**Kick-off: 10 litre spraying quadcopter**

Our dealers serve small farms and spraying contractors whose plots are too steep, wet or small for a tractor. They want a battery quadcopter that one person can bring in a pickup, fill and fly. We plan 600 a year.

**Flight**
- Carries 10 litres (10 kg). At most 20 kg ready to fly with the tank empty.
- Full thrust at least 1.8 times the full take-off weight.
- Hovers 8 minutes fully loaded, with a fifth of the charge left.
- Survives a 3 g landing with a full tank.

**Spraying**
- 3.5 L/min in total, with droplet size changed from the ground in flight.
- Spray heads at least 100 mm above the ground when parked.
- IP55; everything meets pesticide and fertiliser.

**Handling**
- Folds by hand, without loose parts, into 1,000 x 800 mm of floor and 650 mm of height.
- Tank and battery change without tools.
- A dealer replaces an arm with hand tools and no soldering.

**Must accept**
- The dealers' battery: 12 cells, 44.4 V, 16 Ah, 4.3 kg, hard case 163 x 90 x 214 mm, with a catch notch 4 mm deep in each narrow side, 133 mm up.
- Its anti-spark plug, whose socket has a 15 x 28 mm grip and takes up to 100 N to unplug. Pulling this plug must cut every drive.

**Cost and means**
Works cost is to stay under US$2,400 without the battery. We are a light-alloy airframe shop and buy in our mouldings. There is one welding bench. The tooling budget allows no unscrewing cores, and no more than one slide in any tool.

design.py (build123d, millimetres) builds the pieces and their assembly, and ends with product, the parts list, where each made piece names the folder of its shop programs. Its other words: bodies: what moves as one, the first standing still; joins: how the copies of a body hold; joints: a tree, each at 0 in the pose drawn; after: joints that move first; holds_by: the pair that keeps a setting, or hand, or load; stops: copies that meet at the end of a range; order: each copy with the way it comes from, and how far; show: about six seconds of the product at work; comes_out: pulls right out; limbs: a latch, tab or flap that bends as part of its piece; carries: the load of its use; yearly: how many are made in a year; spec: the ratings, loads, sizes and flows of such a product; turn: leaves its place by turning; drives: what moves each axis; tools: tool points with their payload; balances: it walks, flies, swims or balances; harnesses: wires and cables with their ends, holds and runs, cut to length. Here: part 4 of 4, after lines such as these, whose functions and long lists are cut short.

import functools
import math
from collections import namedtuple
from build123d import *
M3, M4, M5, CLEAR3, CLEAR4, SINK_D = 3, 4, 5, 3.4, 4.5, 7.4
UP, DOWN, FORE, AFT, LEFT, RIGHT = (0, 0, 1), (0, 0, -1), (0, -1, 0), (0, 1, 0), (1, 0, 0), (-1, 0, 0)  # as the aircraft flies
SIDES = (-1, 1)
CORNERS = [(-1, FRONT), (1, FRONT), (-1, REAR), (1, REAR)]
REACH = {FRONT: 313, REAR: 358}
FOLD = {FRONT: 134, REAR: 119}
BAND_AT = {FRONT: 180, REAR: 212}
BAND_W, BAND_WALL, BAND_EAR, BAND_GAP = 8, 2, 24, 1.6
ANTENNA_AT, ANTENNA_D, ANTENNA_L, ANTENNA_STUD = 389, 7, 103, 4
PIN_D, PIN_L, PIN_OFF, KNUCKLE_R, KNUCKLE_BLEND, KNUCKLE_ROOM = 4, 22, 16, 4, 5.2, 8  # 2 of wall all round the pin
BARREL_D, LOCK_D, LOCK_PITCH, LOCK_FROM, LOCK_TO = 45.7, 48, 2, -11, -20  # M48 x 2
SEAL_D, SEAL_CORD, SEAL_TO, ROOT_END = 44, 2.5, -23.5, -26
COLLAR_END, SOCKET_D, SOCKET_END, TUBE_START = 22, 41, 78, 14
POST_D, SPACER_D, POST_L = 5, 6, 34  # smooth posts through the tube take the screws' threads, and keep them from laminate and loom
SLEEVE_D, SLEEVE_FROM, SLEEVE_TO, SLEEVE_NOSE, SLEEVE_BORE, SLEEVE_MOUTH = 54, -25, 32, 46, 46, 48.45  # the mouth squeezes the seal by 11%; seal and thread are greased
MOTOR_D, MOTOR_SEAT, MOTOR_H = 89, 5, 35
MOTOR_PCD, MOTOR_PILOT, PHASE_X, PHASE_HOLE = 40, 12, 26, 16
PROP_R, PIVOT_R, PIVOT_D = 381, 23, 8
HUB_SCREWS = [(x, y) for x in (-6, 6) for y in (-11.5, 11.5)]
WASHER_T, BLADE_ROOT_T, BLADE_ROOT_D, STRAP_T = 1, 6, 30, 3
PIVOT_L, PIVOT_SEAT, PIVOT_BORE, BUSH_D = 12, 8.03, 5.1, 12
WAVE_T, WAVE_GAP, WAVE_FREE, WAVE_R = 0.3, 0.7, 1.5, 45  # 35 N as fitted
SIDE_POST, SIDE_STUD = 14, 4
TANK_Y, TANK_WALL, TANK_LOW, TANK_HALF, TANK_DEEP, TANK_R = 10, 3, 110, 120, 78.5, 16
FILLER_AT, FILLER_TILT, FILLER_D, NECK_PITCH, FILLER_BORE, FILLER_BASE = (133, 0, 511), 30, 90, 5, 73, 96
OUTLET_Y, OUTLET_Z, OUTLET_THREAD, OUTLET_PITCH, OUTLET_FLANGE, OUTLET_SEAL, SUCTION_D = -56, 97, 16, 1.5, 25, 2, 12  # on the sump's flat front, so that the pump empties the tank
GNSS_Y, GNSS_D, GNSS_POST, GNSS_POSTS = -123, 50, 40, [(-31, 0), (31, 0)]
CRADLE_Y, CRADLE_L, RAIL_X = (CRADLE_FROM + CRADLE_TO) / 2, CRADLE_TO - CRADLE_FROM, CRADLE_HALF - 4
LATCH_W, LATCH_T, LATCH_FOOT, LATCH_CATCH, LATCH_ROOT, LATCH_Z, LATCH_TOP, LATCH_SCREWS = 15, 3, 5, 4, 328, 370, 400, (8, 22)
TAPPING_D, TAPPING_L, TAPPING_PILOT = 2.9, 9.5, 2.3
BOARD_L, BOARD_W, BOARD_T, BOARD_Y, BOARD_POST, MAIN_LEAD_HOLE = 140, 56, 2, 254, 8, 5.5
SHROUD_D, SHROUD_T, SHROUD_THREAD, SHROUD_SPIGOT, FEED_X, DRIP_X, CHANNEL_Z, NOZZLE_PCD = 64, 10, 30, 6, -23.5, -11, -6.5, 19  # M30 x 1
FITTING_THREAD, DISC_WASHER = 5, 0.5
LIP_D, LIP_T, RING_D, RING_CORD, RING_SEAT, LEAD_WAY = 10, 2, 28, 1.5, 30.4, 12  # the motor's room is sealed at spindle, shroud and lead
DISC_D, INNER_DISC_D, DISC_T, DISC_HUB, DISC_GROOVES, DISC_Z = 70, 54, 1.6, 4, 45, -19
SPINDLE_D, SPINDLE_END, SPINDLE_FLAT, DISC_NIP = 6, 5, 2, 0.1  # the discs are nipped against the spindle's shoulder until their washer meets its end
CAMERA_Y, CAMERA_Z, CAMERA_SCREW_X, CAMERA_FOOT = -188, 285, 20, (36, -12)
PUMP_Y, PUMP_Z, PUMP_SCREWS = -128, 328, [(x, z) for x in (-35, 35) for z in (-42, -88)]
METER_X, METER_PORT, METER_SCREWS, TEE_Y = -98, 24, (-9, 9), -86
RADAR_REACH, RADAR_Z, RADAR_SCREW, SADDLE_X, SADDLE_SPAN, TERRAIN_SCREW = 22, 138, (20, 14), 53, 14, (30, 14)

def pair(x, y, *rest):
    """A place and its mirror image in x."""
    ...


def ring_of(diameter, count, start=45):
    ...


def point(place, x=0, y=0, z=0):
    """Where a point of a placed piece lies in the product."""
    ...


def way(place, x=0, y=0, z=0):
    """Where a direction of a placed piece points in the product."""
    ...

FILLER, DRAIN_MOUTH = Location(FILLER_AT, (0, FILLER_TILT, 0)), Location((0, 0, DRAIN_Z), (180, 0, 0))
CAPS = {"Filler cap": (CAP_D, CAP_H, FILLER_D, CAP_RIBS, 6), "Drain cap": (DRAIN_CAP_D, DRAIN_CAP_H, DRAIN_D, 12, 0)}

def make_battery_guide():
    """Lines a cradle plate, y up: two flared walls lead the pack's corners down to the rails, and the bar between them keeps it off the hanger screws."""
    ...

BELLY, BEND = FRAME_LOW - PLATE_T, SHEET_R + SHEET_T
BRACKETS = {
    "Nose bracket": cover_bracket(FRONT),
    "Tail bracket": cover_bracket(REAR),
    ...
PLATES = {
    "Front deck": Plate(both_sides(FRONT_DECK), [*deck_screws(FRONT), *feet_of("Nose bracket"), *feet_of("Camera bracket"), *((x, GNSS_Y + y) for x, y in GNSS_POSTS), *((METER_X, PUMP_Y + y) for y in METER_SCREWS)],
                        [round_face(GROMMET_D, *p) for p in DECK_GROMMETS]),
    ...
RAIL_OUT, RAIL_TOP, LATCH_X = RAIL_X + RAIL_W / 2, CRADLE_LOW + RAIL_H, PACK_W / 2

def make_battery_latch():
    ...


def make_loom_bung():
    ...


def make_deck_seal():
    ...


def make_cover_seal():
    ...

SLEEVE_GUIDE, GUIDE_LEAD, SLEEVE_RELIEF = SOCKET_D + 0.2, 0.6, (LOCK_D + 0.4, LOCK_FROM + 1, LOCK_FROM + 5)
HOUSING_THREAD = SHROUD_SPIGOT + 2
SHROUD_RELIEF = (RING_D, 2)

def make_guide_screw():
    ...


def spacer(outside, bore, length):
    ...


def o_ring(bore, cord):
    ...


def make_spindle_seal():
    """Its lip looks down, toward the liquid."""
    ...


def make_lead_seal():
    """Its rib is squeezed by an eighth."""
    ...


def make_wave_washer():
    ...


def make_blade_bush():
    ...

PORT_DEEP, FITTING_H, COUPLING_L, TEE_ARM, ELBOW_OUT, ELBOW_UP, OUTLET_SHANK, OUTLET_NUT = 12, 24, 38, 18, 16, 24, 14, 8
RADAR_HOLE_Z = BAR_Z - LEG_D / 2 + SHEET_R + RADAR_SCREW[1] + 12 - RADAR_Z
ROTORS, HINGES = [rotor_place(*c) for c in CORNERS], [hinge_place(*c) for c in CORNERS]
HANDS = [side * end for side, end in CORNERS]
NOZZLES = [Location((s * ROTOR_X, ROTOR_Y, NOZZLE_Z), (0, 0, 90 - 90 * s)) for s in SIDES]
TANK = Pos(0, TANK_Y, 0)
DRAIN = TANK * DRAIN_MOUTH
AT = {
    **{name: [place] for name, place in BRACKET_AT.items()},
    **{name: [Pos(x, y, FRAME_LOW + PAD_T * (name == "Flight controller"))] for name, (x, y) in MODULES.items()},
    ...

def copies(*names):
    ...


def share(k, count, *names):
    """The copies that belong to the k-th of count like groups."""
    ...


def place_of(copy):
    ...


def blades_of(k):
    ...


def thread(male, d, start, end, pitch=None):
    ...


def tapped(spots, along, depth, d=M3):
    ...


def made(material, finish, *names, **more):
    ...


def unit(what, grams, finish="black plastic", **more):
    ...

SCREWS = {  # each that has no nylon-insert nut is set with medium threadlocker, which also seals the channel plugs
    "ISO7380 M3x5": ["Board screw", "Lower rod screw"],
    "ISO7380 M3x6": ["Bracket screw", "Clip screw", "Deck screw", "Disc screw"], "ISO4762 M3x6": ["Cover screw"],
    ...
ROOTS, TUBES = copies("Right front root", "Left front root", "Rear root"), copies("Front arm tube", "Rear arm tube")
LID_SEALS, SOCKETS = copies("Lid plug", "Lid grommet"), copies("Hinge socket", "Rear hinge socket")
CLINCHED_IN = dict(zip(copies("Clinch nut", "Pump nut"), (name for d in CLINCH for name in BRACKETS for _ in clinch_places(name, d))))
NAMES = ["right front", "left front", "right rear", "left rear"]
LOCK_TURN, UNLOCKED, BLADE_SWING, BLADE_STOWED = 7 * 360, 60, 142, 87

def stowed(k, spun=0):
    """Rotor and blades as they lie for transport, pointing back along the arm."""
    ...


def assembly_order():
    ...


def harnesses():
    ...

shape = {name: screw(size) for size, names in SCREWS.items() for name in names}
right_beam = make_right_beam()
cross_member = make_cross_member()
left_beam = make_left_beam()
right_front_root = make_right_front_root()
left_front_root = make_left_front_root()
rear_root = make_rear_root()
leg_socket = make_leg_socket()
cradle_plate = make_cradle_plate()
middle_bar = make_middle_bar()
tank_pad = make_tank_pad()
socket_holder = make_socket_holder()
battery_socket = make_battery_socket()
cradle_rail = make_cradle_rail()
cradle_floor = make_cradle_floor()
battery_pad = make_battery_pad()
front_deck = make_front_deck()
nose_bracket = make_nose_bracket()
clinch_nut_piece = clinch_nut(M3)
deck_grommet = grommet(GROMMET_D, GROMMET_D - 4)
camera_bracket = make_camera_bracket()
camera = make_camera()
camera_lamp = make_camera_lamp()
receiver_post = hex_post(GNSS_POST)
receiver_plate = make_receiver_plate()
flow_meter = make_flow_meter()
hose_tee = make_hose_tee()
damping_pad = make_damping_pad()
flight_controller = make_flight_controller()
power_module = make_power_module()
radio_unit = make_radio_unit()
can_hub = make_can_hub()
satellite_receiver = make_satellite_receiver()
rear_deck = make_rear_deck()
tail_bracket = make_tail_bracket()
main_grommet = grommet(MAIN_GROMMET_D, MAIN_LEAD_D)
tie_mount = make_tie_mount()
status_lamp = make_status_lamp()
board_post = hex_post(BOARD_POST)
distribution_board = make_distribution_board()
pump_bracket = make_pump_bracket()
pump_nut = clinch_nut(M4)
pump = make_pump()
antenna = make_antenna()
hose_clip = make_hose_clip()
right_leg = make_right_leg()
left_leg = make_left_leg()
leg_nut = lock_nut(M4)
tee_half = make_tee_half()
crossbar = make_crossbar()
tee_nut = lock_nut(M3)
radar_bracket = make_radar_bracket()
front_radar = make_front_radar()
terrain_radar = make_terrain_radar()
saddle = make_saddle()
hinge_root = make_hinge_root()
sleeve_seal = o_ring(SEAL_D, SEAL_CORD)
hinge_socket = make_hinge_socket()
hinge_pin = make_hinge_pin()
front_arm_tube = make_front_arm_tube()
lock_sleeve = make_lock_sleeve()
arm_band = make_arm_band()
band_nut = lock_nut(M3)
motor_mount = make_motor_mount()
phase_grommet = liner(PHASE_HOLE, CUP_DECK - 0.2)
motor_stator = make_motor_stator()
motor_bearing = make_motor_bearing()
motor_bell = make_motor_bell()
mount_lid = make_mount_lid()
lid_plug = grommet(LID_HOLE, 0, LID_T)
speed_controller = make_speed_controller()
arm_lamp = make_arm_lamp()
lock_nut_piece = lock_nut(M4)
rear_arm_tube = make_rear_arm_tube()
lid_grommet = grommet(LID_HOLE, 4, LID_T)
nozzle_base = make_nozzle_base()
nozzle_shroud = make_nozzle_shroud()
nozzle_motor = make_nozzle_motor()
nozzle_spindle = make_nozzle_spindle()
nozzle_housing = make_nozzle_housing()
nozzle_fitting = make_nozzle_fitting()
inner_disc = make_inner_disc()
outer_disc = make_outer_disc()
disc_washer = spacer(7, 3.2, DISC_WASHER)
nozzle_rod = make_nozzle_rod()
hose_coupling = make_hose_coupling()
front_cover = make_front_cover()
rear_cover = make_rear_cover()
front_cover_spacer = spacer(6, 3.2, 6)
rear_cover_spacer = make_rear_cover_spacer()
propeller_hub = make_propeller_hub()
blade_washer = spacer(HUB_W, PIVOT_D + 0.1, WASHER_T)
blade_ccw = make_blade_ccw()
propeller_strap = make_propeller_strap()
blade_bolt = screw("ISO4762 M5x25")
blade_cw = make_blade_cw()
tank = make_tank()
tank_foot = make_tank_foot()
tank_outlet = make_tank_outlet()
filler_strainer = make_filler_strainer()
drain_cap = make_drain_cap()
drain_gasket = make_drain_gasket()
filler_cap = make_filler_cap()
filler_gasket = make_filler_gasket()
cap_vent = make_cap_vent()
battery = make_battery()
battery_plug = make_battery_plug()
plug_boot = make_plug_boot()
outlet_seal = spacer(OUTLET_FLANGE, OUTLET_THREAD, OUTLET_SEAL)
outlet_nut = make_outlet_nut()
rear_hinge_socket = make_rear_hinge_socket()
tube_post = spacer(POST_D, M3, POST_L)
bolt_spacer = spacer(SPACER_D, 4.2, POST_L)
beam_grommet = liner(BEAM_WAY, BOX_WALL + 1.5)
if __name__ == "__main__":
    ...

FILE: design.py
    pivot_sleeve = spacer(PIVOT_D, PIVOT_BORE, PIVOT_L)
    blade_bush = make_blade_bush()
    wave_washer = make_wave_washer()
    spindle_seal = make_spindle_seal()
    shroud_seal = o_ring(RING_D, RING_CORD)
    lead_seal = make_lead_seal()
    battery_guide = make_battery_guide()
    guide_screw = make_guide_screw()
    battery_latch = make_battery_latch()
    deck_seal = make_deck_seal()
    cover_seal = make_cover_seal()
    loom_bung = make_loom_bung()
    assembly = Compound(children=[
        AT["Right beam"][0] * right_beam,  # Right beam-1
        *[place * cross_member for place in AT["Cross member"]],  # Cross member
        AT["Left beam"][0] * left_beam,  # Left beam-1
        AT["Right front root"][0] * right_front_root,  # Right front root-1
        AT["Left front root"][0] * left_front_root,  # Left front root-1
        *[place * rear_root for place in AT["Rear root"]],  # Rear root
        *[place * leg_socket for place in AT["Leg socket"]],  # Leg socket
        *[place * beam_grommet for place in AT["Beam grommet"]],  # Beam grommet
        *[place * cradle_plate for place in AT["Cradle plate"]],  # Cradle plate
        *[place * shape["Hanger screw"] for place in AT["Hanger screw"]],  # Hanger screw
        AT["Middle bar"][0] * middle_bar,  # Middle bar-1
        *[place * shape["Bar screw"] for place in AT["Bar screw"]],  # Bar screw
        *[place * tank_pad for place in AT["Tank pad"]],  # Tank pad
        AT["Socket holder"][0] * socket_holder,  # Socket holder-1
        *[place * shape["Holder screw"] for place in AT["Holder screw"]],  # Holder screw
        AT["Battery socket"][0] * battery_socket,  # Battery socket-1
        AT["Socket set screw"][0] * shape["Socket set screw"],  # Socket set screw-1
        *[place * cradle_rail for place in AT["Cradle rail"]],  # Cradle rail
        *[place * battery_guide for place in AT["Battery guide"]],  # Battery guide
        *[place * guide_screw for place in AT["Guide screw"]],  # Guide screw
        *[place * battery_latch for place in AT["Battery latch"]],  # Battery latch
        *[place * shape["Latch screw"] for place in AT["Latch screw"]],  # Latch screw
        *[place * shape["Rail screw"] for place in AT["Rail screw"]],  # Rail screw
        AT["Cradle floor"][0] * cradle_floor,  # Cradle floor-1
        *[place * shape["Floor screw"] for place in AT["Floor screw"]],  # Floor screw
        AT["Battery pad"][0] * battery_pad,  # Battery pad-1
        AT["Front deck"][0] * front_deck,  # Front deck-1
        AT["Nose bracket"][0] * nose_bracket,  # Nose bracket-1
        *[place * clinch_nut_piece for place in AT["Clinch nut"]],  # Clinch nut
        *[place * deck_grommet for place in AT["Deck grommet"]],  # Deck grommet
        AT["Camera bracket"][0] * camera_bracket,  # Camera bracket-1
        *[place * shape["Bracket screw"] for place in AT["Bracket screw"]],  # Bracket screw
        AT["Camera"][0] * camera,  # Camera-1
        *[place * camera_lamp for place in AT["Camera lamp"]],  # Camera lamp
        *[place * shape["Camera screw"] for place in AT["Camera screw"]],  # Camera screw
        *[place * receiver_post for place in AT["Receiver post"]],  # Receiver post
        *[place * shape["Receiver screw"] for place in AT["Receiver screw"]],  # Receiver screw
        AT["Receiver plate"][0] * receiver_plate,  # Receiver plate-1
        AT["Flow meter"][0] * flow_meter,  # Flow meter-1
        AT["Hose tee"][0] * hose_tee,  # Hose tee-1
        *[place * shape["Plumbing screw"] for place in AT["Plumbing screw"]],  # Plumbing screw
        AT["Damping pad"][0] * damping_pad,  # Damping pad-1
        AT["Flight controller"][0] * flight_controller,  # Flight controller-1
        AT["Power module"][0] * power_module,  # Power module-1
        AT["Radio unit"][0] * radio_unit,  # Radio unit-1
        AT["CAN hub"][0] * can_hub,  # CAN hub-1
        AT["Satellite receiver"][0] * satellite_receiver,  # Satellite receiver-1
        AT["Rear deck"][0] * rear_deck,  # Rear deck-1
        *[place * deck_seal for place in AT["Deck seal"]],  # Deck seal
        *[place * cover_seal for place in AT["Cover seal"]],  # Cover seal
        AT["Tail bracket"][0] * tail_bracket,  # Tail bracket-1
        *[place * main_grommet for place in AT["Main grommet"]],  # Main grommet
        *[place * tie_mount for place in AT["Tie mount"]],  # Tie mount
        AT["Status lamp"][0] * status_lamp,  # Status lamp-1
        *[place * board_post for place in AT["Board post"]],  # Board post
        *[place * shape["Board screw"] for place in AT["Board screw"]],  # Board screw
        AT["Distribution board"][0] * distribution_board,  # Distribution board-1
        *[place * shape["Deck screw"] for place in AT["Deck screw"]],  # Deck screw
        AT["Pump bracket"][0] * pump_bracket,  # Pump bracket-1
        *[place * pump_nut for place in AT["Pump nut"]],  # Pump nut
        AT["Pump"][0] * pump,  # Pump-1
        *[place * shape["Pump screw"] for place in AT["Pump screw"]],  # Pump screw
        *[place * shape["Pump bracket screw"] for place in AT["Pump bracket screw"]],  # Pump bracket screw
        *[place * antenna for place in AT["Antenna"]],  # Antenna
        *[place * hose_clip for place in AT["Hose clip"]],  # Hose clip
        *[place * shape["Clip screw"] for place in AT["Clip screw"]],  # Clip screw
        AT["Right leg"][0] * right_leg,  # Right leg-1
        AT["Left leg"][0] * left_leg,  # Left leg-1
        *[place * shape["Leg bolt"] for place in AT["Leg bolt"]],  # Leg bolt
        *[place * leg_nut for place in AT["Leg nut"]],  # Leg nut
        *[place * tee_half for place in AT["Tee half"]],  # Tee half
        AT["Crossbar"][0] * crossbar,  # Crossbar-1
        *[place * shape["Tee bolt"] for place in AT["Tee bolt"]],  # Tee bolt
        *[place * tee_nut for place in AT["Tee nut"]],  # Tee nut
        AT["Radar bracket"][0] * radar_bracket,  # Radar bracket-1
        AT["Front radar"][0] * front_radar,  # Front radar-1
        AT["Terrain radar"][0] * terrain_radar,  # Terrain radar-1
        *[place * shape["Radar screw"] for place in AT["Radar screw"]],  # Radar screw
        *[place * saddle for place in AT["Saddle"]],  # Saddle
        *[place * shape["Saddle screw"] for place in AT["Saddle screw"]],  # Saddle screw
        *[place * hinge_root for place in AT["Hinge root"]],  # Hinge root
        *[place * shape["Root screw"] for place in AT["Root screw"]],  # Root screw
        *[place * sleeve_seal for place in AT["Sleeve seal"]],  # Sleeve seal
        *[place * hinge_socket for place in AT["Hinge socket"]],  # Hinge socket
        *[place * rear_hinge_socket for place in AT["Rear hinge socket"]],  # Rear hinge socket
        *[place * hinge_pin for place in AT["Hinge pin"]],  # Hinge pin
        *[place * front_arm_tube for place in AT["Front arm tube"]],  # Front arm tube
        *[place * tube_post for place in AT["Tube post"]],  # Tube post
        *[place * bolt_spacer for place in AT["Bolt spacer"]],  # Bolt spacer
        *[place * loom_bung for place in AT["Loom bung"]],  # Loom bung
        *[place * shape["Socket screw"] for place in AT["Socket screw"]],  # Socket screw
        *[place * lock_sleeve for place in AT["Lock sleeve"]],  # Lock sleeve
        *[place * arm_band for place in AT["Arm band"]],  # Arm band
        *[place * shape["Band screw"] for place in AT["Band screw"]],  # Band screw
        *[place * band_nut for place in AT["Band nut"]],  # Band nut
        *[place * motor_mount for place in AT["Motor mount"]],  # Motor mount
        *[place * phase_grommet for place in AT["Phase grommet"]],  # Phase grommet
        *[place * motor_stator for place in AT["Motor stator"]],  # Motor stator
        *[place * motor_bearing for place in AT["Motor bearing"]],  # Motor bearing
        *[place * motor_bell for place in AT["Motor bell"]],  # Motor bell
        *[place * shape["Motor screw"] for place in AT["Motor screw"]],  # Motor screw
        *[place * mount_lid for place in AT["Mount lid"]],  # Mount lid
        *[place * lid_plug for place in AT["Lid plug"]],  # Lid plug
        *[place * speed_controller for place in AT["Speed controller"]],  # Speed controller
        *[place * arm_lamp for place in AT["Arm lamp"]],  # Arm lamp
        *[place * shape["Lid screw"] for place in AT["Lid screw"]],  # Lid screw
        *[place * shape["Lock bolt"] for place in AT["Lock bolt"]],  # Lock bolt
        *[place * lock_nut_piece for place in AT["Lock nut"]],  # Lock nut
        *[place * shape["Mount screw"] for place in AT["Mount screw"]],  # Mount screw
        *[place * rear_arm_tube for place in AT["Rear arm tube"]],  # Rear arm tube
        *[place * lid_grommet for place in AT["Lid grommet"]],  # Lid grommet
        *[place * nozzle_base for place in AT["Nozzle base"]],  # Nozzle base
        *[place * shape["Base screw"] for place in AT["Base screw"]],  # Base screw
        *[place * nozzle_shroud for place in AT["Nozzle shroud"]],  # Nozzle shroud
        *[place * spindle_seal for place in AT["Spindle seal"]],  # Spindle seal
        *[place * shroud_seal for place in AT["Shroud seal"]],  # Shroud seal
        *[place * nozzle_motor for place in AT["Nozzle motor"]],  # Nozzle motor
        *[place * nozzle_spindle for place in AT["Nozzle spindle"]],  # Nozzle spindle
        *[place * shape["Shroud screw"] for place in AT["Shroud screw"]],  # Shroud screw
        *[place * shape["Channel plug"] for place in AT["Channel plug"]],  # Channel plug
        *[place * nozzle_housing for place in AT["Nozzle housing"]],  # Nozzle housing
        *[place * lead_seal for place in AT["Lead seal"]],  # Lead seal
        *[place * nozzle_fitting for place in AT["Nozzle fitting"]],  # Nozzle fitting
        *[place * inner_disc for place in AT["Inner disc"]],  # Inner disc
        *[place * outer_disc for place in AT["Outer disc"]],  # Outer disc
        *[place * disc_washer for place in AT["Disc washer"]],  # Disc washer
        *[place * shape["Disc screw"] for place in AT["Disc screw"]],  # Disc screw
        *[place * nozzle_rod for place in AT["Nozzle rod"]],  # Nozzle rod
        *[place * shape["Lower rod screw"] for place in AT["Lower rod screw"]],  # Lower rod screw
        *[place * shape["Upper rod screw"] for place in AT["Upper rod screw"]],  # Upper rod screw
        *[place * hose_coupling for place in AT["Hose coupling"]],  # Hose coupling
        AT["Front cover"][0] * front_cover,  # Front cover-1
        AT["Rear cover"][0] * rear_cover,  # Rear cover-1
        *[place * front_cover_spacer for place in AT["Front cover spacer"]],  # Front cover spacer
        *[place * rear_cover_spacer for place in AT["Rear cover spacer"]],  # Rear cover spacer
        *[place * shape["Cover screw"] for place in AT["Cover screw"]],  # Cover screw
        *[place * shape["Front side screw"] for place in AT["Front side screw"]],  # Front side screw
        *[place * shape["Rear side screw"] for place in AT["Rear side screw"]],  # Rear side screw
        *[place * propeller_hub for place in AT["Propeller hub"]],  # Propeller hub
        *[place * shape["Hub screw"] for place in AT["Hub screw"]],  # Hub screw
        *[place * pivot_sleeve for place in AT["Pivot sleeve"]],  # Pivot sleeve
        *[place * blade_washer for place in AT["Blade washer"]],  # Blade washer
        *[place * blade_ccw for place in AT["Blade CCW"]],  # Blade CCW
        *[place * blade_bush for place in AT["Blade bush"]],  # Blade bush
        *[place * wave_washer for place in AT["Wave washer"]],  # Wave washer
        *[place * propeller_strap for place in AT["Propeller strap"]],  # Propeller strap
        *[place * blade_bolt for place in AT["Blade bolt"]],  # Blade bolt
        *[place * blade_cw for place in AT["Blade CW"]],  # Blade CW
        AT["Tank"][0] * tank,  # Tank-1
        *[place * tank_foot for place in AT["Tank foot"]],  # Tank foot
        AT["Tank outlet"][0] * tank_outlet,  # Tank outlet-1
        *[place * outlet_seal for place in AT["Outlet seal"]],  # Outlet seal
        *[place * outlet_nut for place in AT["Outlet nut"]],  # Outlet nut
        AT["Filler strainer"][0] * filler_strainer,  # Filler strainer-1
        AT["Drain cap"][0] * drain_cap,  # Drain cap-1
        AT["Drain gasket"][0] * drain_gasket,  # Drain gasket-1
        AT["Filler cap"][0] * filler_cap,  # Filler cap-1
        AT["Filler gasket"][0] * filler_gasket,  # Filler gasket-1
        AT["Cap vent"][0] * cap_vent,  # Cap vent-1
        AT["Battery"][0] * battery,  # Battery-1
        AT["Battery plug"][0] * battery_plug,  # Battery plug-1
        AT["Plug boot"][0] * plug_boot,  # Plug boot-1
    ])

BLACK, ANODISED, WHITE, YELLOW, CARBON = "#17171a paint", "#17171a anodised aluminium", "#e9e9e6 plastic", "#f4e400 plastic", "#1d1e21 plastic"
MOTOR = "brushless outrunner motor 8120, 100 rpm/V, 12S, 3400 W peak, IPX6"
NOZZLE_MOTOR = "brushless nozzle motor 28 x 26 with driver, 12S, 16000 rpm, IP55"
CAMERA = "camera 1280 x 720 with two 3 W lamps, 12 V"
PLUG = "QS8 anti-spark plug, 110 A, 300 A for seconds"
STAINLESS = "stainless steel 304"

product = {
    "name": "Agricultural spraying quadcopter, 10 litres",
    "yearly": 600,
    "pieces": {
        **made("aluminium 6061-T6", BLACK, "Right beam", "Left beam", "Cross member", "Right front root", "Left front root", "Rear root", "Leg socket"),
        **made("aluminium 6061-T6", ANODISED, "Middle bar", "Cradle rail", "Right leg", "Left leg", "Crossbar", "Mount lid", "Nozzle rod", "Socket holder"),
        **made("aluminium 7075-T6", ANODISED, "Hinge socket", "Rear hinge socket", "Propeller hub", "Propeller strap"),
        **made("aluminium 7075-T6", ANODISED, "Hinge root", threads=[thread(True, LOCK_D, (LOCK_FROM, 0, 0), (LOCK_TO, 0, 0), LOCK_PITCH)]),
        **made("aluminium 6061-T6", ANODISED, "Lock sleeve", threads=[thread(False, LOCK_D, (0, 0, LOCK_TO), (0, 0, SLEEVE_RELIEF[1]), LOCK_PITCH)]),
        **made("aluminium A380", BLACK, "Motor mount"),
        **made("aluminium 5052-H32", ANODISED, *BRACKETS),
        **made("aluminium 6061-T6", "aluminium", "Nozzle base"),
        **made("aluminium 6061-T6", "aluminium", "Nozzle housing", threads=[thread(False, SHROUD_THREAD, (0, 0, SHROUD_RELIEF[1]), (0, 0, HOUSING_THREAD), 1)]),
        **made("aluminium 6061-T6", ANODISED, "Nozzle shroud", threads=[thread(True, SHROUD_THREAD, (0, 0, SHROUD_SPIGOT), (0, 0, SHROUD_RELIEF[1]), 1)]),
        **made("acetal (POM)", "black plastic", "Outer disc", "Inner disc", "Battery latch"),
        **made("phenolic laminate", CARBON, *PLATES, "Front arm tube", "Rear arm tube"),
        **made("PA6-GF30", "#222326 plastic", "Blade CCW", "Blade CW"),
        **made("PA6-GF30", "black plastic", "Tee half", "Saddle"),
        **made("PA6", "black plastic", "Arm band", "Battery guide"),
        **made("ASA", YELLOW, "Front cover", "Rear cover"),
        **made("HDPE", WHITE, "Tank"),
        **made("HDPE", "black plastic", "Tank foot"),
        **made("PP", "black plastic", *CAPS),
        **made("rubber EPDM", "black rubber", "Loom bung"),
        **made("foam", "black rubber", "Filler gasket", "Drain gasket", "Battery pad", "Damping pad", "Tank pad", "Deck seal", "Cover seal"),  # closed-cell EPDM sponge
        **made("FR4", "black plastic", "Distribution board"),
        **{name: {"bought": size, "material": STAINLESS, "finish": "stainless steel"} for size, names in SCREWS.items() for name in names},
        **{name: {"bought": f"ISO10511 M{d}", "material": STAINLESS, "finish": "stainless steel"} for name, d in (("Leg nut", M4), ("Lock nut", M4), ("Tee nut", M3), ("Band nut", M3))},
        "Hinge pin": unit(f"coiled spring pin ISO 8748 {PIN_D} x {PIN_L}, heavy duty", 1.6, "stainless steel", material="stainless steel 420"),
        "Tube post": unit(f"round standoff M3, {POST_D} x {POST_L}", 3.8, "stainless steel", material="stainless steel 303", threads=tapped([(0, 0, 0)], UP, POST_L)),
        "Bolt spacer": unit(f"round spacer {SPACER_D} x 4.2 x {POST_L}", 3.8, "stainless steel", material="stainless steel 303"),
        "Beam grommet": unit("flanged rubber grommet for a 30 hole", 1, "black rubber", material="rubber NBR"),
        "Disc washer": {"bought": "ISO7089 M3", "material": STAINLESS, "finish": "stainless steel"},
        "Guide screw": {"bought": f"TAPPING {TAPPING_D}x{TAPPING_L}", "material": STAINLESS, "finish": "stainless steel"},
        **{name: {"bought": f"CLINCH M{d}", "material": STAINLESS, "finish": "stainless steel"} for name, d in (("Clinch nut", M3), ("Pump nut", M4))},
        "Sleeve seal": {"bought": f"ORING {SEAL_D}x{SEAL_CORD}", "material": "rubber NBR"},
        "Blade bolt": {"bought": "ISO4762 M5x25", "material": "alloy steel 42CrMo4", "finish": "zinc steel"},  # class 10.9 in zinc flake, set with threadlocker
        "Pivot sleeve": unit(f"hardened and ground spacer sleeve {PIVOT_D} x {PIVOT_BORE} x {PIVOT_L}", 3.2, "stainless steel", material="stainless steel 420"),
        "Blade bush": unit(f"plain bronze bush {PIVOT_D} x {BUSH_D} x {BLADE_ROOT_T}", 3, "phosphor bronze", material="phosphor bronze"),
        "Wave washer": unit(f"wave spring washer for preload 8.4 x 15 x {WAVE_T}, {WAVE_FREE} free", 0.3, "stainless steel", material="stainless spring steel 301", flexible=True),
        "Blade washer": unit("acetal thrust washer 8 x 16 x 1", 0.2, material="acetal (POM)"),
        "Front cover spacer": unit("nylon spacer 6 x 3.2 x 6", 0.2, material="PA6"),
        "Rear cover spacer": unit(f"male-female hexagon standoff M3 x {SIDE_POST}", 0.9, "aluminium", threads=[thread(True, M3, (0, 0, 0), (0, 0, -SIDE_STUD)), *tapped([(0, 0, SIDE_POST)], DOWN, 7)]),
        "Board post": unit("hexagon standoff M3 x 8", 0.4, "aluminium", threads=tapped([(0, 0, 0)], UP, BOARD_POST)),
        "Receiver post": unit("hexagon standoff M3 x 40", 2, "aluminium", threads=tapped([(0, 0, 0)], UP, GNSS_POST)),
        "Deck grommet": unit("rubber grommet for a 14 hole", 0.6, "black rubber", material="rubber NBR"),
        "Main grommet": unit("rubber grommet for a 10 hole, tight on a 7 lead", 0.3, "black rubber", material="rubber NBR"),
        "Lid grommet": unit("rubber grommet for a 10 hole", 0.5, "black rubber", material="rubber NBR"),
        "Phase grommet": unit("flanged rubber grommet for a 16 hole", 0.4, "black rubber", material="rubber NBR"),
        "Lid plug": unit("blind rubber grommet for a 10 hole", 0.6, "black rubber", material="rubber NBR"),
        "Hose clip": unit("nylon P-clip for 8 mm hose", 0.6, material="PA6"),
        "Tie mount": unit("self-adhesive stand-off mount for a cable tie", 0.6, material="PA6"),
        "Motor stator": unit(MOTOR, 385, "blackened steel", threads=tapped([(*p, 0) for p in ring_of(MOTOR_PCD, 4)], UP, 7, M4)),
        "Motor bearing": unit(MOTOR, 10, "steel"),
        "Motor bell": unit(MOTOR, 215, BLACK, threads=tapped([(*p, MOTOR_H) for p in HUB_SCREWS], DOWN, 5)),
        "Speed controller": unit("potted field-oriented speed controller, 12S, 80 A", 60),
        "Arm lamp": unit("LED navigation lamp 5 V 1 W", 4, "clear"),
        "Nozzle motor": unit(NOZZLE_MOTOR, 62, "blackened steel", threads=tapped([(0, s * NOZZLE_PCD / 2, 0) for s in SIDES], UP, 8)),
        "Nozzle spindle": unit(NOZZLE_MOTOR, 20, "stainless steel", threads=tapped([(0, 0, DISC_Z - SHROUD_SPIGOT)], UP, 7.5)),
        "Spindle seal": unit(f"rotary shaft lip seal {SPINDLE_D} x {LIP_D} x {LIP_T}", 0.2, "black rubber", material="rubber FKM"),
        "Shroud seal": {"bought": f"ORING {RING_D}x{RING_CORD}", "material": "rubber FKM"},
        "Lead seal": unit("cable sealing grommet for a 12 bore", 0.8, "black rubber", material="rubber NBR"),
        "Nozzle fitting": unit("push-in fitting 8 mm, M5 with sealing ring", 9, "stainless steel", threads=[thread(True, M5, (0, 0, 0), (0, 0, -FITTING_THREAD))]),
        "Hose coupling": unit("push-in straight hose coupling 8 mm with a check valve that opens at 0.3 bar", 7),  # it has no join: it hangs in its two hoses
        "Hose tee": unit("push-in hose tee 8 mm with plug-in stem", 10),
        "Tank outlet": unit("bulkhead elbow M16 x 1.5 for 12 mm hose, with filter and shut-off coupling", 18, material="PP",
                            threads=[thread(True, OUTLET_THREAD, (0, 0, 0), (0, OUTLET_SHANK, 0), OUTLET_PITCH)]),
        "Outlet nut": unit("plastic back nut M16 x 1.5", 2, "white plastic", material="PP", threads=[thread(False, OUTLET_THREAD, (0, 0, 0), (0, 0, OUTLET_NUT), OUTLET_PITCH)]),
        "Outlet seal": unit("flat sealing washer 16 x 25 x 2", 1, "black rubber", material="rubber FKM"),
        "Filler strainer": unit("filler strainer basket 72 mm", 16, "white plastic", material="PP"),
        "Cap vent": unit("snap-in cross-slit breather valve, opens both ways at 15 mbar", 0.5, "black rubber", material="silicone"),
        "Pump": unit("brushless diaphragm pump with driver, 44.4 V 60 W, 4 L/min", 388),
        "Flow meter": unit("turbine flow meter 5 V, 0.3 to 6 L/min", 45, threads=tapped([(0, y, BELLY - PUMP_Z) for y in METER_SCREWS], DOWN, 8)),
        "Camera": unit(CAMERA, 90, threads=tapped(pair(CAMERA_SCREW_X, 0, 0), FORE, 8)),
        "Camera lamp": unit(CAMERA, 3, "white plastic"),
        "Front radar": unit("24 GHz obstacle radar, 12 V 2 W, CAN", 95, "#33332f plastic", threads=tapped(pair(RADAR_SCREW[0], 0, RADAR_HOLE_Z), FORE, 8)),
        "Terrain radar": unit("24 GHz terrain radar, 12 V 1.5 W, CAN", 90, threads=tapped(pair(*TERRAIN_SCREW, 0), DOWN, 8)),
        "Antenna": unit("2.4 GHz whip antenna with M4 stud and lead", 12, threads=[thread(True, ANTENNA_STUD, (0, 0, 0), (0, 0, 4))]),
        "Battery": unit("lithium polymer battery pack 12S 44.4 V 16 Ah in a hard case, with protection, fuse, thermistor and switch", 4300, "#d4d6d8 plastic"),
        "Battery socket": unit("QS8 socket, 110 A, 300 A for seconds", 22),
        "Battery plug": unit(PLUG, 18, "#f07d14 plastic"),
        "Plug boot": unit(PLUG, 5),
        "Flight controller": unit("flight controller with gyroscopes, accelerometers and barometer, 5 V 3 W", 90, "#2c2e33 paint"),
        "Power module": unit("power module, 44.4 V to 5 V and 12 V, 30 W", 45),
        "Radio unit": unit("2.4 GHz control and video radio, 12 V 4 W", 60),
        "CAN hub": unit("CAN hub, 12 V", 30),
        "Satellite receiver": unit("satellite receiver with compass, 5 V", 40),
        "Status lamp": unit("self-adhesive LED status lamp 5 V 0.5 W", 6, "red plastic")},
    "bodies": {
        "frame": ["Right beam-1"],
        **{f"{name} arm": [TUBES[k], LID_SEALS[k], SOCKETS[k], *share(k, 4, "Tube post", "Bolt spacer", "Loom bung", "Socket screw", "Arm band", "Band screw", "Band nut", "Motor mount", "Mount screw", "Lock bolt", "Lock nut", "Motor stator", "Motor bearing",
                                            "Motor screw", "Phase grommet", "Speed controller", "Mount lid", "Lid screw", "Arm lamp"),
                           *([f"Hose clip-{k + 3}", *share(k - 2, 2, "Hose coupling", "Nozzle base", "Base screw", "Nozzle rod", "Upper rod screw", "Lower rod screw", "Nozzle housing", "Nozzle shroud",
                                                           "Nozzle motor", "Shroud screw", "Channel plug", "Nozzle fitting", "Spindle seal", "Shroud seal", "Lead seal")] if k > 1 else [])] for k, name in enumerate(NAMES)},
        **{f"{name} sleeve": share(k, 4, "Lock sleeve") for k, name in enumerate(NAMES)},
        **{f"{name} rotor": share(k, 4, "Motor bell", "Propeller hub", "Hub screw", "Pivot sleeve", "Blade washer", "Wave washer", "Propeller strap", "Blade bolt") for k, name in enumerate(NAMES)},
        **{f"{name} blade {j + 1}": [copy, f"Blade bush-{2 * k + j + 1}"] for k, name in enumerate(NAMES) for j, copy in enumerate(blades_of(k))},
        **{f"{name} disc": share(k, 2, "Nozzle spindle", "Inner disc", "Outer disc", "Disc washer", "Disc screw") for k, name in enumerate(NAMES[2:])},
        "filler cap": copies("Filler cap", "Filler gasket", "Cap vent"), "drain cap": copies("Drain cap", "Drain gasket")},

    "joins": [
        *([beam_, member, "weld"] for beam_ in copies("Right beam", "Left beam") for member in copies("Cross member")),
        *([ROOTS[k], copies("Right beam", "Left beam")[k % 2], "weld"] for k in range(4)),
        *([stub, on, "weld"] for stub, on in zip(copies("Leg socket"), ROOTS[:2] + copies("Right beam", "Left beam"))),
        *([f"Hinge pin-{k + 1}", f"Hinge root-{k + 1}", "press"] for k in range(4)),
        *([copy, TUBES[k], "clamp"] for k in range(4) for copy in (SOCKETS[k], *share(k, 4, "Motor mount", "Arm band"))),
        *([copy, TUBES[k], "glue"] for k in range(4) for copy in share(k, 4, "Tube post", "Bolt spacer")),
        *([copy, ROOTS[k], "press"] for k, copy in enumerate(copies("Beam grommet"))),
        *([copy, TUBES[k], "press"] for k, copy in enumerate(copies("Loom bung"))),
        *([f"{name}-{k + 1}", f"Mount lid-{k + 1}", "glue"] for name in ("Speed controller", "Arm lamp") for k in range(4)),
        *([copy, "Front deck-1", "glue"] for copy in copies("Damping pad", "Power module", "Radio unit", "CAN hub")),  # modules, lamps and pads are on adhesive tape and peel off
        *([copy, on, "glue"] for copy, on in zip(copies("Tie mount"), 4 * ["Rear deck-1"] + 5 * ["Front deck-1"] + 2 * ["Cross member-2"] + ["Cradle plate-2", "Right beam-1", "Left beam-1"])),
        ["Flight controller-1", "Damping pad-1", "glue"], ["Satellite receiver-1", "Receiver plate-1", "glue"], ["Battery pad-1", "Cradle floor-1", "glue"],
        ["Deck seal-1", "Rear deck-1", "glue"], ["Cover seal-1", "Cross member-2", "glue"], ["Status lamp-1", "Tail bracket-1", "glue"],
        *([pad, ("Cross member-1", "Middle bar-1")[k // 2], "glue"] for k, pad in enumerate(copies("Tank pad"))),
        *([nut, f"{name}-1", "press"] for nut, name in CLINCHED_IN.items()),
        *([copy, f"Blade bush-{2 * k + j + 1}", "overmould"] for k in range(4) for j, copy in enumerate(blades_of(k))),
        *([f"Phase grommet-{k + 1}", f"Motor mount-{k + 1}", "press"] for k in range(4)),
        *([copy, "Tank-1", "weld"] for copy in copies("Tank foot")),
        *([f"{seal}-{k}", f"{seat}-{k}", "press"] for k in (1, 2) for seal, seat in (("Spindle seal", "Nozzle shroud"), ("Lead seal", "Nozzle housing"))),
        ["Cap vent-1", "Filler cap-1", "snap"], ["Hose tee-1", "Flow meter-1", "press"],
        ["Tank-1", "Right beam-1", "snap"], ["Tank-1", "Left beam-1", "snap"], ["Battery-1", "Battery latch-1", "snap"],
        ["Battery plug-1", "Battery socket-1", "press"]],  # its sprung contacts hold it, and a hand pulls it out
    "joints": [
        *({"name": f"{name} fold", "type": "hinge", "on": "frame", "moves": f"{name} arm", "at": point(HINGES[k], y=PIN_OFF), "axis": way(HINGES[k], z=1), "range": [0, FOLD[CORNERS[k][1]]],
           "after": {f"{name} lock.slide": UNLOCKED, **stowed(k)}, "holds_by": [f"Hinge pin-{k + 1}", SOCKETS[k]]} for k, name in enumerate(NAMES)),
        # The sleeve screws off the hinge root's M48 x 2 before it slides freely along the arm
        *({"name": f"{name} lock", "type": "turn-slide", "on": f"{name} arm", "moves": f"{name} sleeve", "at": point(HINGES[k], COLLAR_END), "axis": way(HINGES[k], 1),
           "range": {"turn": [0, LOCK_TURN], "slide": [0, REACH[end] - BAND_AT[end] - BAND_W / 2 - SLEEVE_TO]}, "holds_by": [f"Sleeve seal-{k + 1}", f"Lock sleeve-{k + 1}"]} for k, (name, (_, end)) in enumerate(zip(NAMES, CORNERS))),
        *({"name": f"{name} rotor", "type": "hinge", "on": f"{name} arm", "moves": f"{name} rotor", "at": point(ROTORS[k], z=MOTOR_SEAT + MOTOR_H / 2), "axis": list(UP)} for k, name in enumerate(NAMES)),
        *({"name": f"{name} blade {j + 1}", "type": "hinge", "on": f"{name} rotor", "moves": f"{name} blade {j + 1}", "at": point(place_of(copy)), "axis": list(UP), "range": [-BLADE_SWING, BLADE_SWING],
           "holds_by": [f"Blade washer-{4 * k + 2 * j + 2}", copy]} for k, name in enumerate(NAMES) for j, copy in enumerate(blades_of(k))),
        *({"name": f"{name} disc", "type": "hinge", "on": f"{name} arm", "moves": f"{name} disc", "at": point(NOZZLES[k], z=SHROUD_SPIGOT), "axis": list(UP)} for k, name in enumerate(NAMES[2:])),
        # Tank and battery lift out by their handles
        *({"name": name, "type": "screw", "on": "frame", "moves": name, "at": point(mouth), "axis": way(mouth, z=1), "pitch": NECK_PITCH, "range": [0, 1440], "comes_out": True}
          for name, mouth in (("filler cap", TANK * FILLER), ("drain cap", DRAIN)))],
    "stops": [{"joint": f"{name} fold", "at": at, "between": [SOCKETS[k], f"Hinge root-{k + 1}"]} for k, name in enumerate(NAMES) for at in (0, FOLD[CORNERS[k][1]])],
    "limbs": [{"name": "battery latch", "of": "Battery latch-1", "box": [[LATCH_X - 10, LATCH_ROOT, -1], [LATCH_X + 25, LATCH_TOP + 1, LATCH_W + 1]],
               "at": [LATCH_X + LATCH_T / 2, CRADLE_Y, LATCH_ROOT], "axis": list(AFT), "range": [0, 6]}],
    "drives": [
        *({"joint": f"{name} rotor", "by": [f"Motor stator-{k + 1}", f"Motor bell-{k + 1}"], "rated": 2.4, "peak": 5, "speed": 4500 * 6} for k, name in enumerate(NAMES)),
        *({"joint": f"{name} disc", "by": [f"Nozzle motor-{k + 1}", f"Nozzle spindle-{k + 1}"], "rated": 0.05, "peak": 0.15, "speed": 16000 * 6} for k, name in enumerate(NAMES[2:]))],
    "tools": [{"on": "Tank-1", "at": [0, TANK_Y, 270], "payload_kg": 10}],
    "balances": True,
    "carries": [{"on": ["Tank-1"], "newtons": 100}],
    "harnesses": harnesses(),
    "order": assembly_order(),
    "show": [
        {"move": {**{f"{name} rotor": HANDS[k] * 1440 for k, name in enumerate(NAMES)}, **{f"{name} disc": -2880 for name in NAMES[2:]}}, "seconds": 3, "steady": True},
        {"move": {**{joint: at for k in range(4) for joint, at in stowed(k, 1440).items()}, **{f"{name} lock.{move}": by for name in NAMES for move, by in (("turn", LOCK_TURN), ("slide", UNLOCKED))}}, "seconds": 1.5},
        *({"move": {f"{name} fold": 113 for name in names}, "seconds": 1} for names in (NAMES[2:], NAMES[:2]))],
    "spec": {
        "grams": 17300,
        "volts": 44.4, "ip": 55,
        "flows": [{"of": "water", "bar": 0, "in": point(TANK * FILLER, z=-10), "out": point(place_of("Tank outlet-1"), 0, -ELBOW_OUT, ELBOW_UP - 2), "bore": 5},
                  *({"of": "water", "bar": 1, "in": point(p, FEED_X, 0, FITTING_H - 2), "out": point(p, DRIP_X, 0, 0.5 - SHROUD_T), "bore": 2} for p in NOZZLES)],
        "loads": [{"on": f"Motor mount-{k + 1}", "newtons": 147, "way": list(UP), "at": point(ROTORS[k], z=MOTOR_SEAT)} for k in range(4)]}}
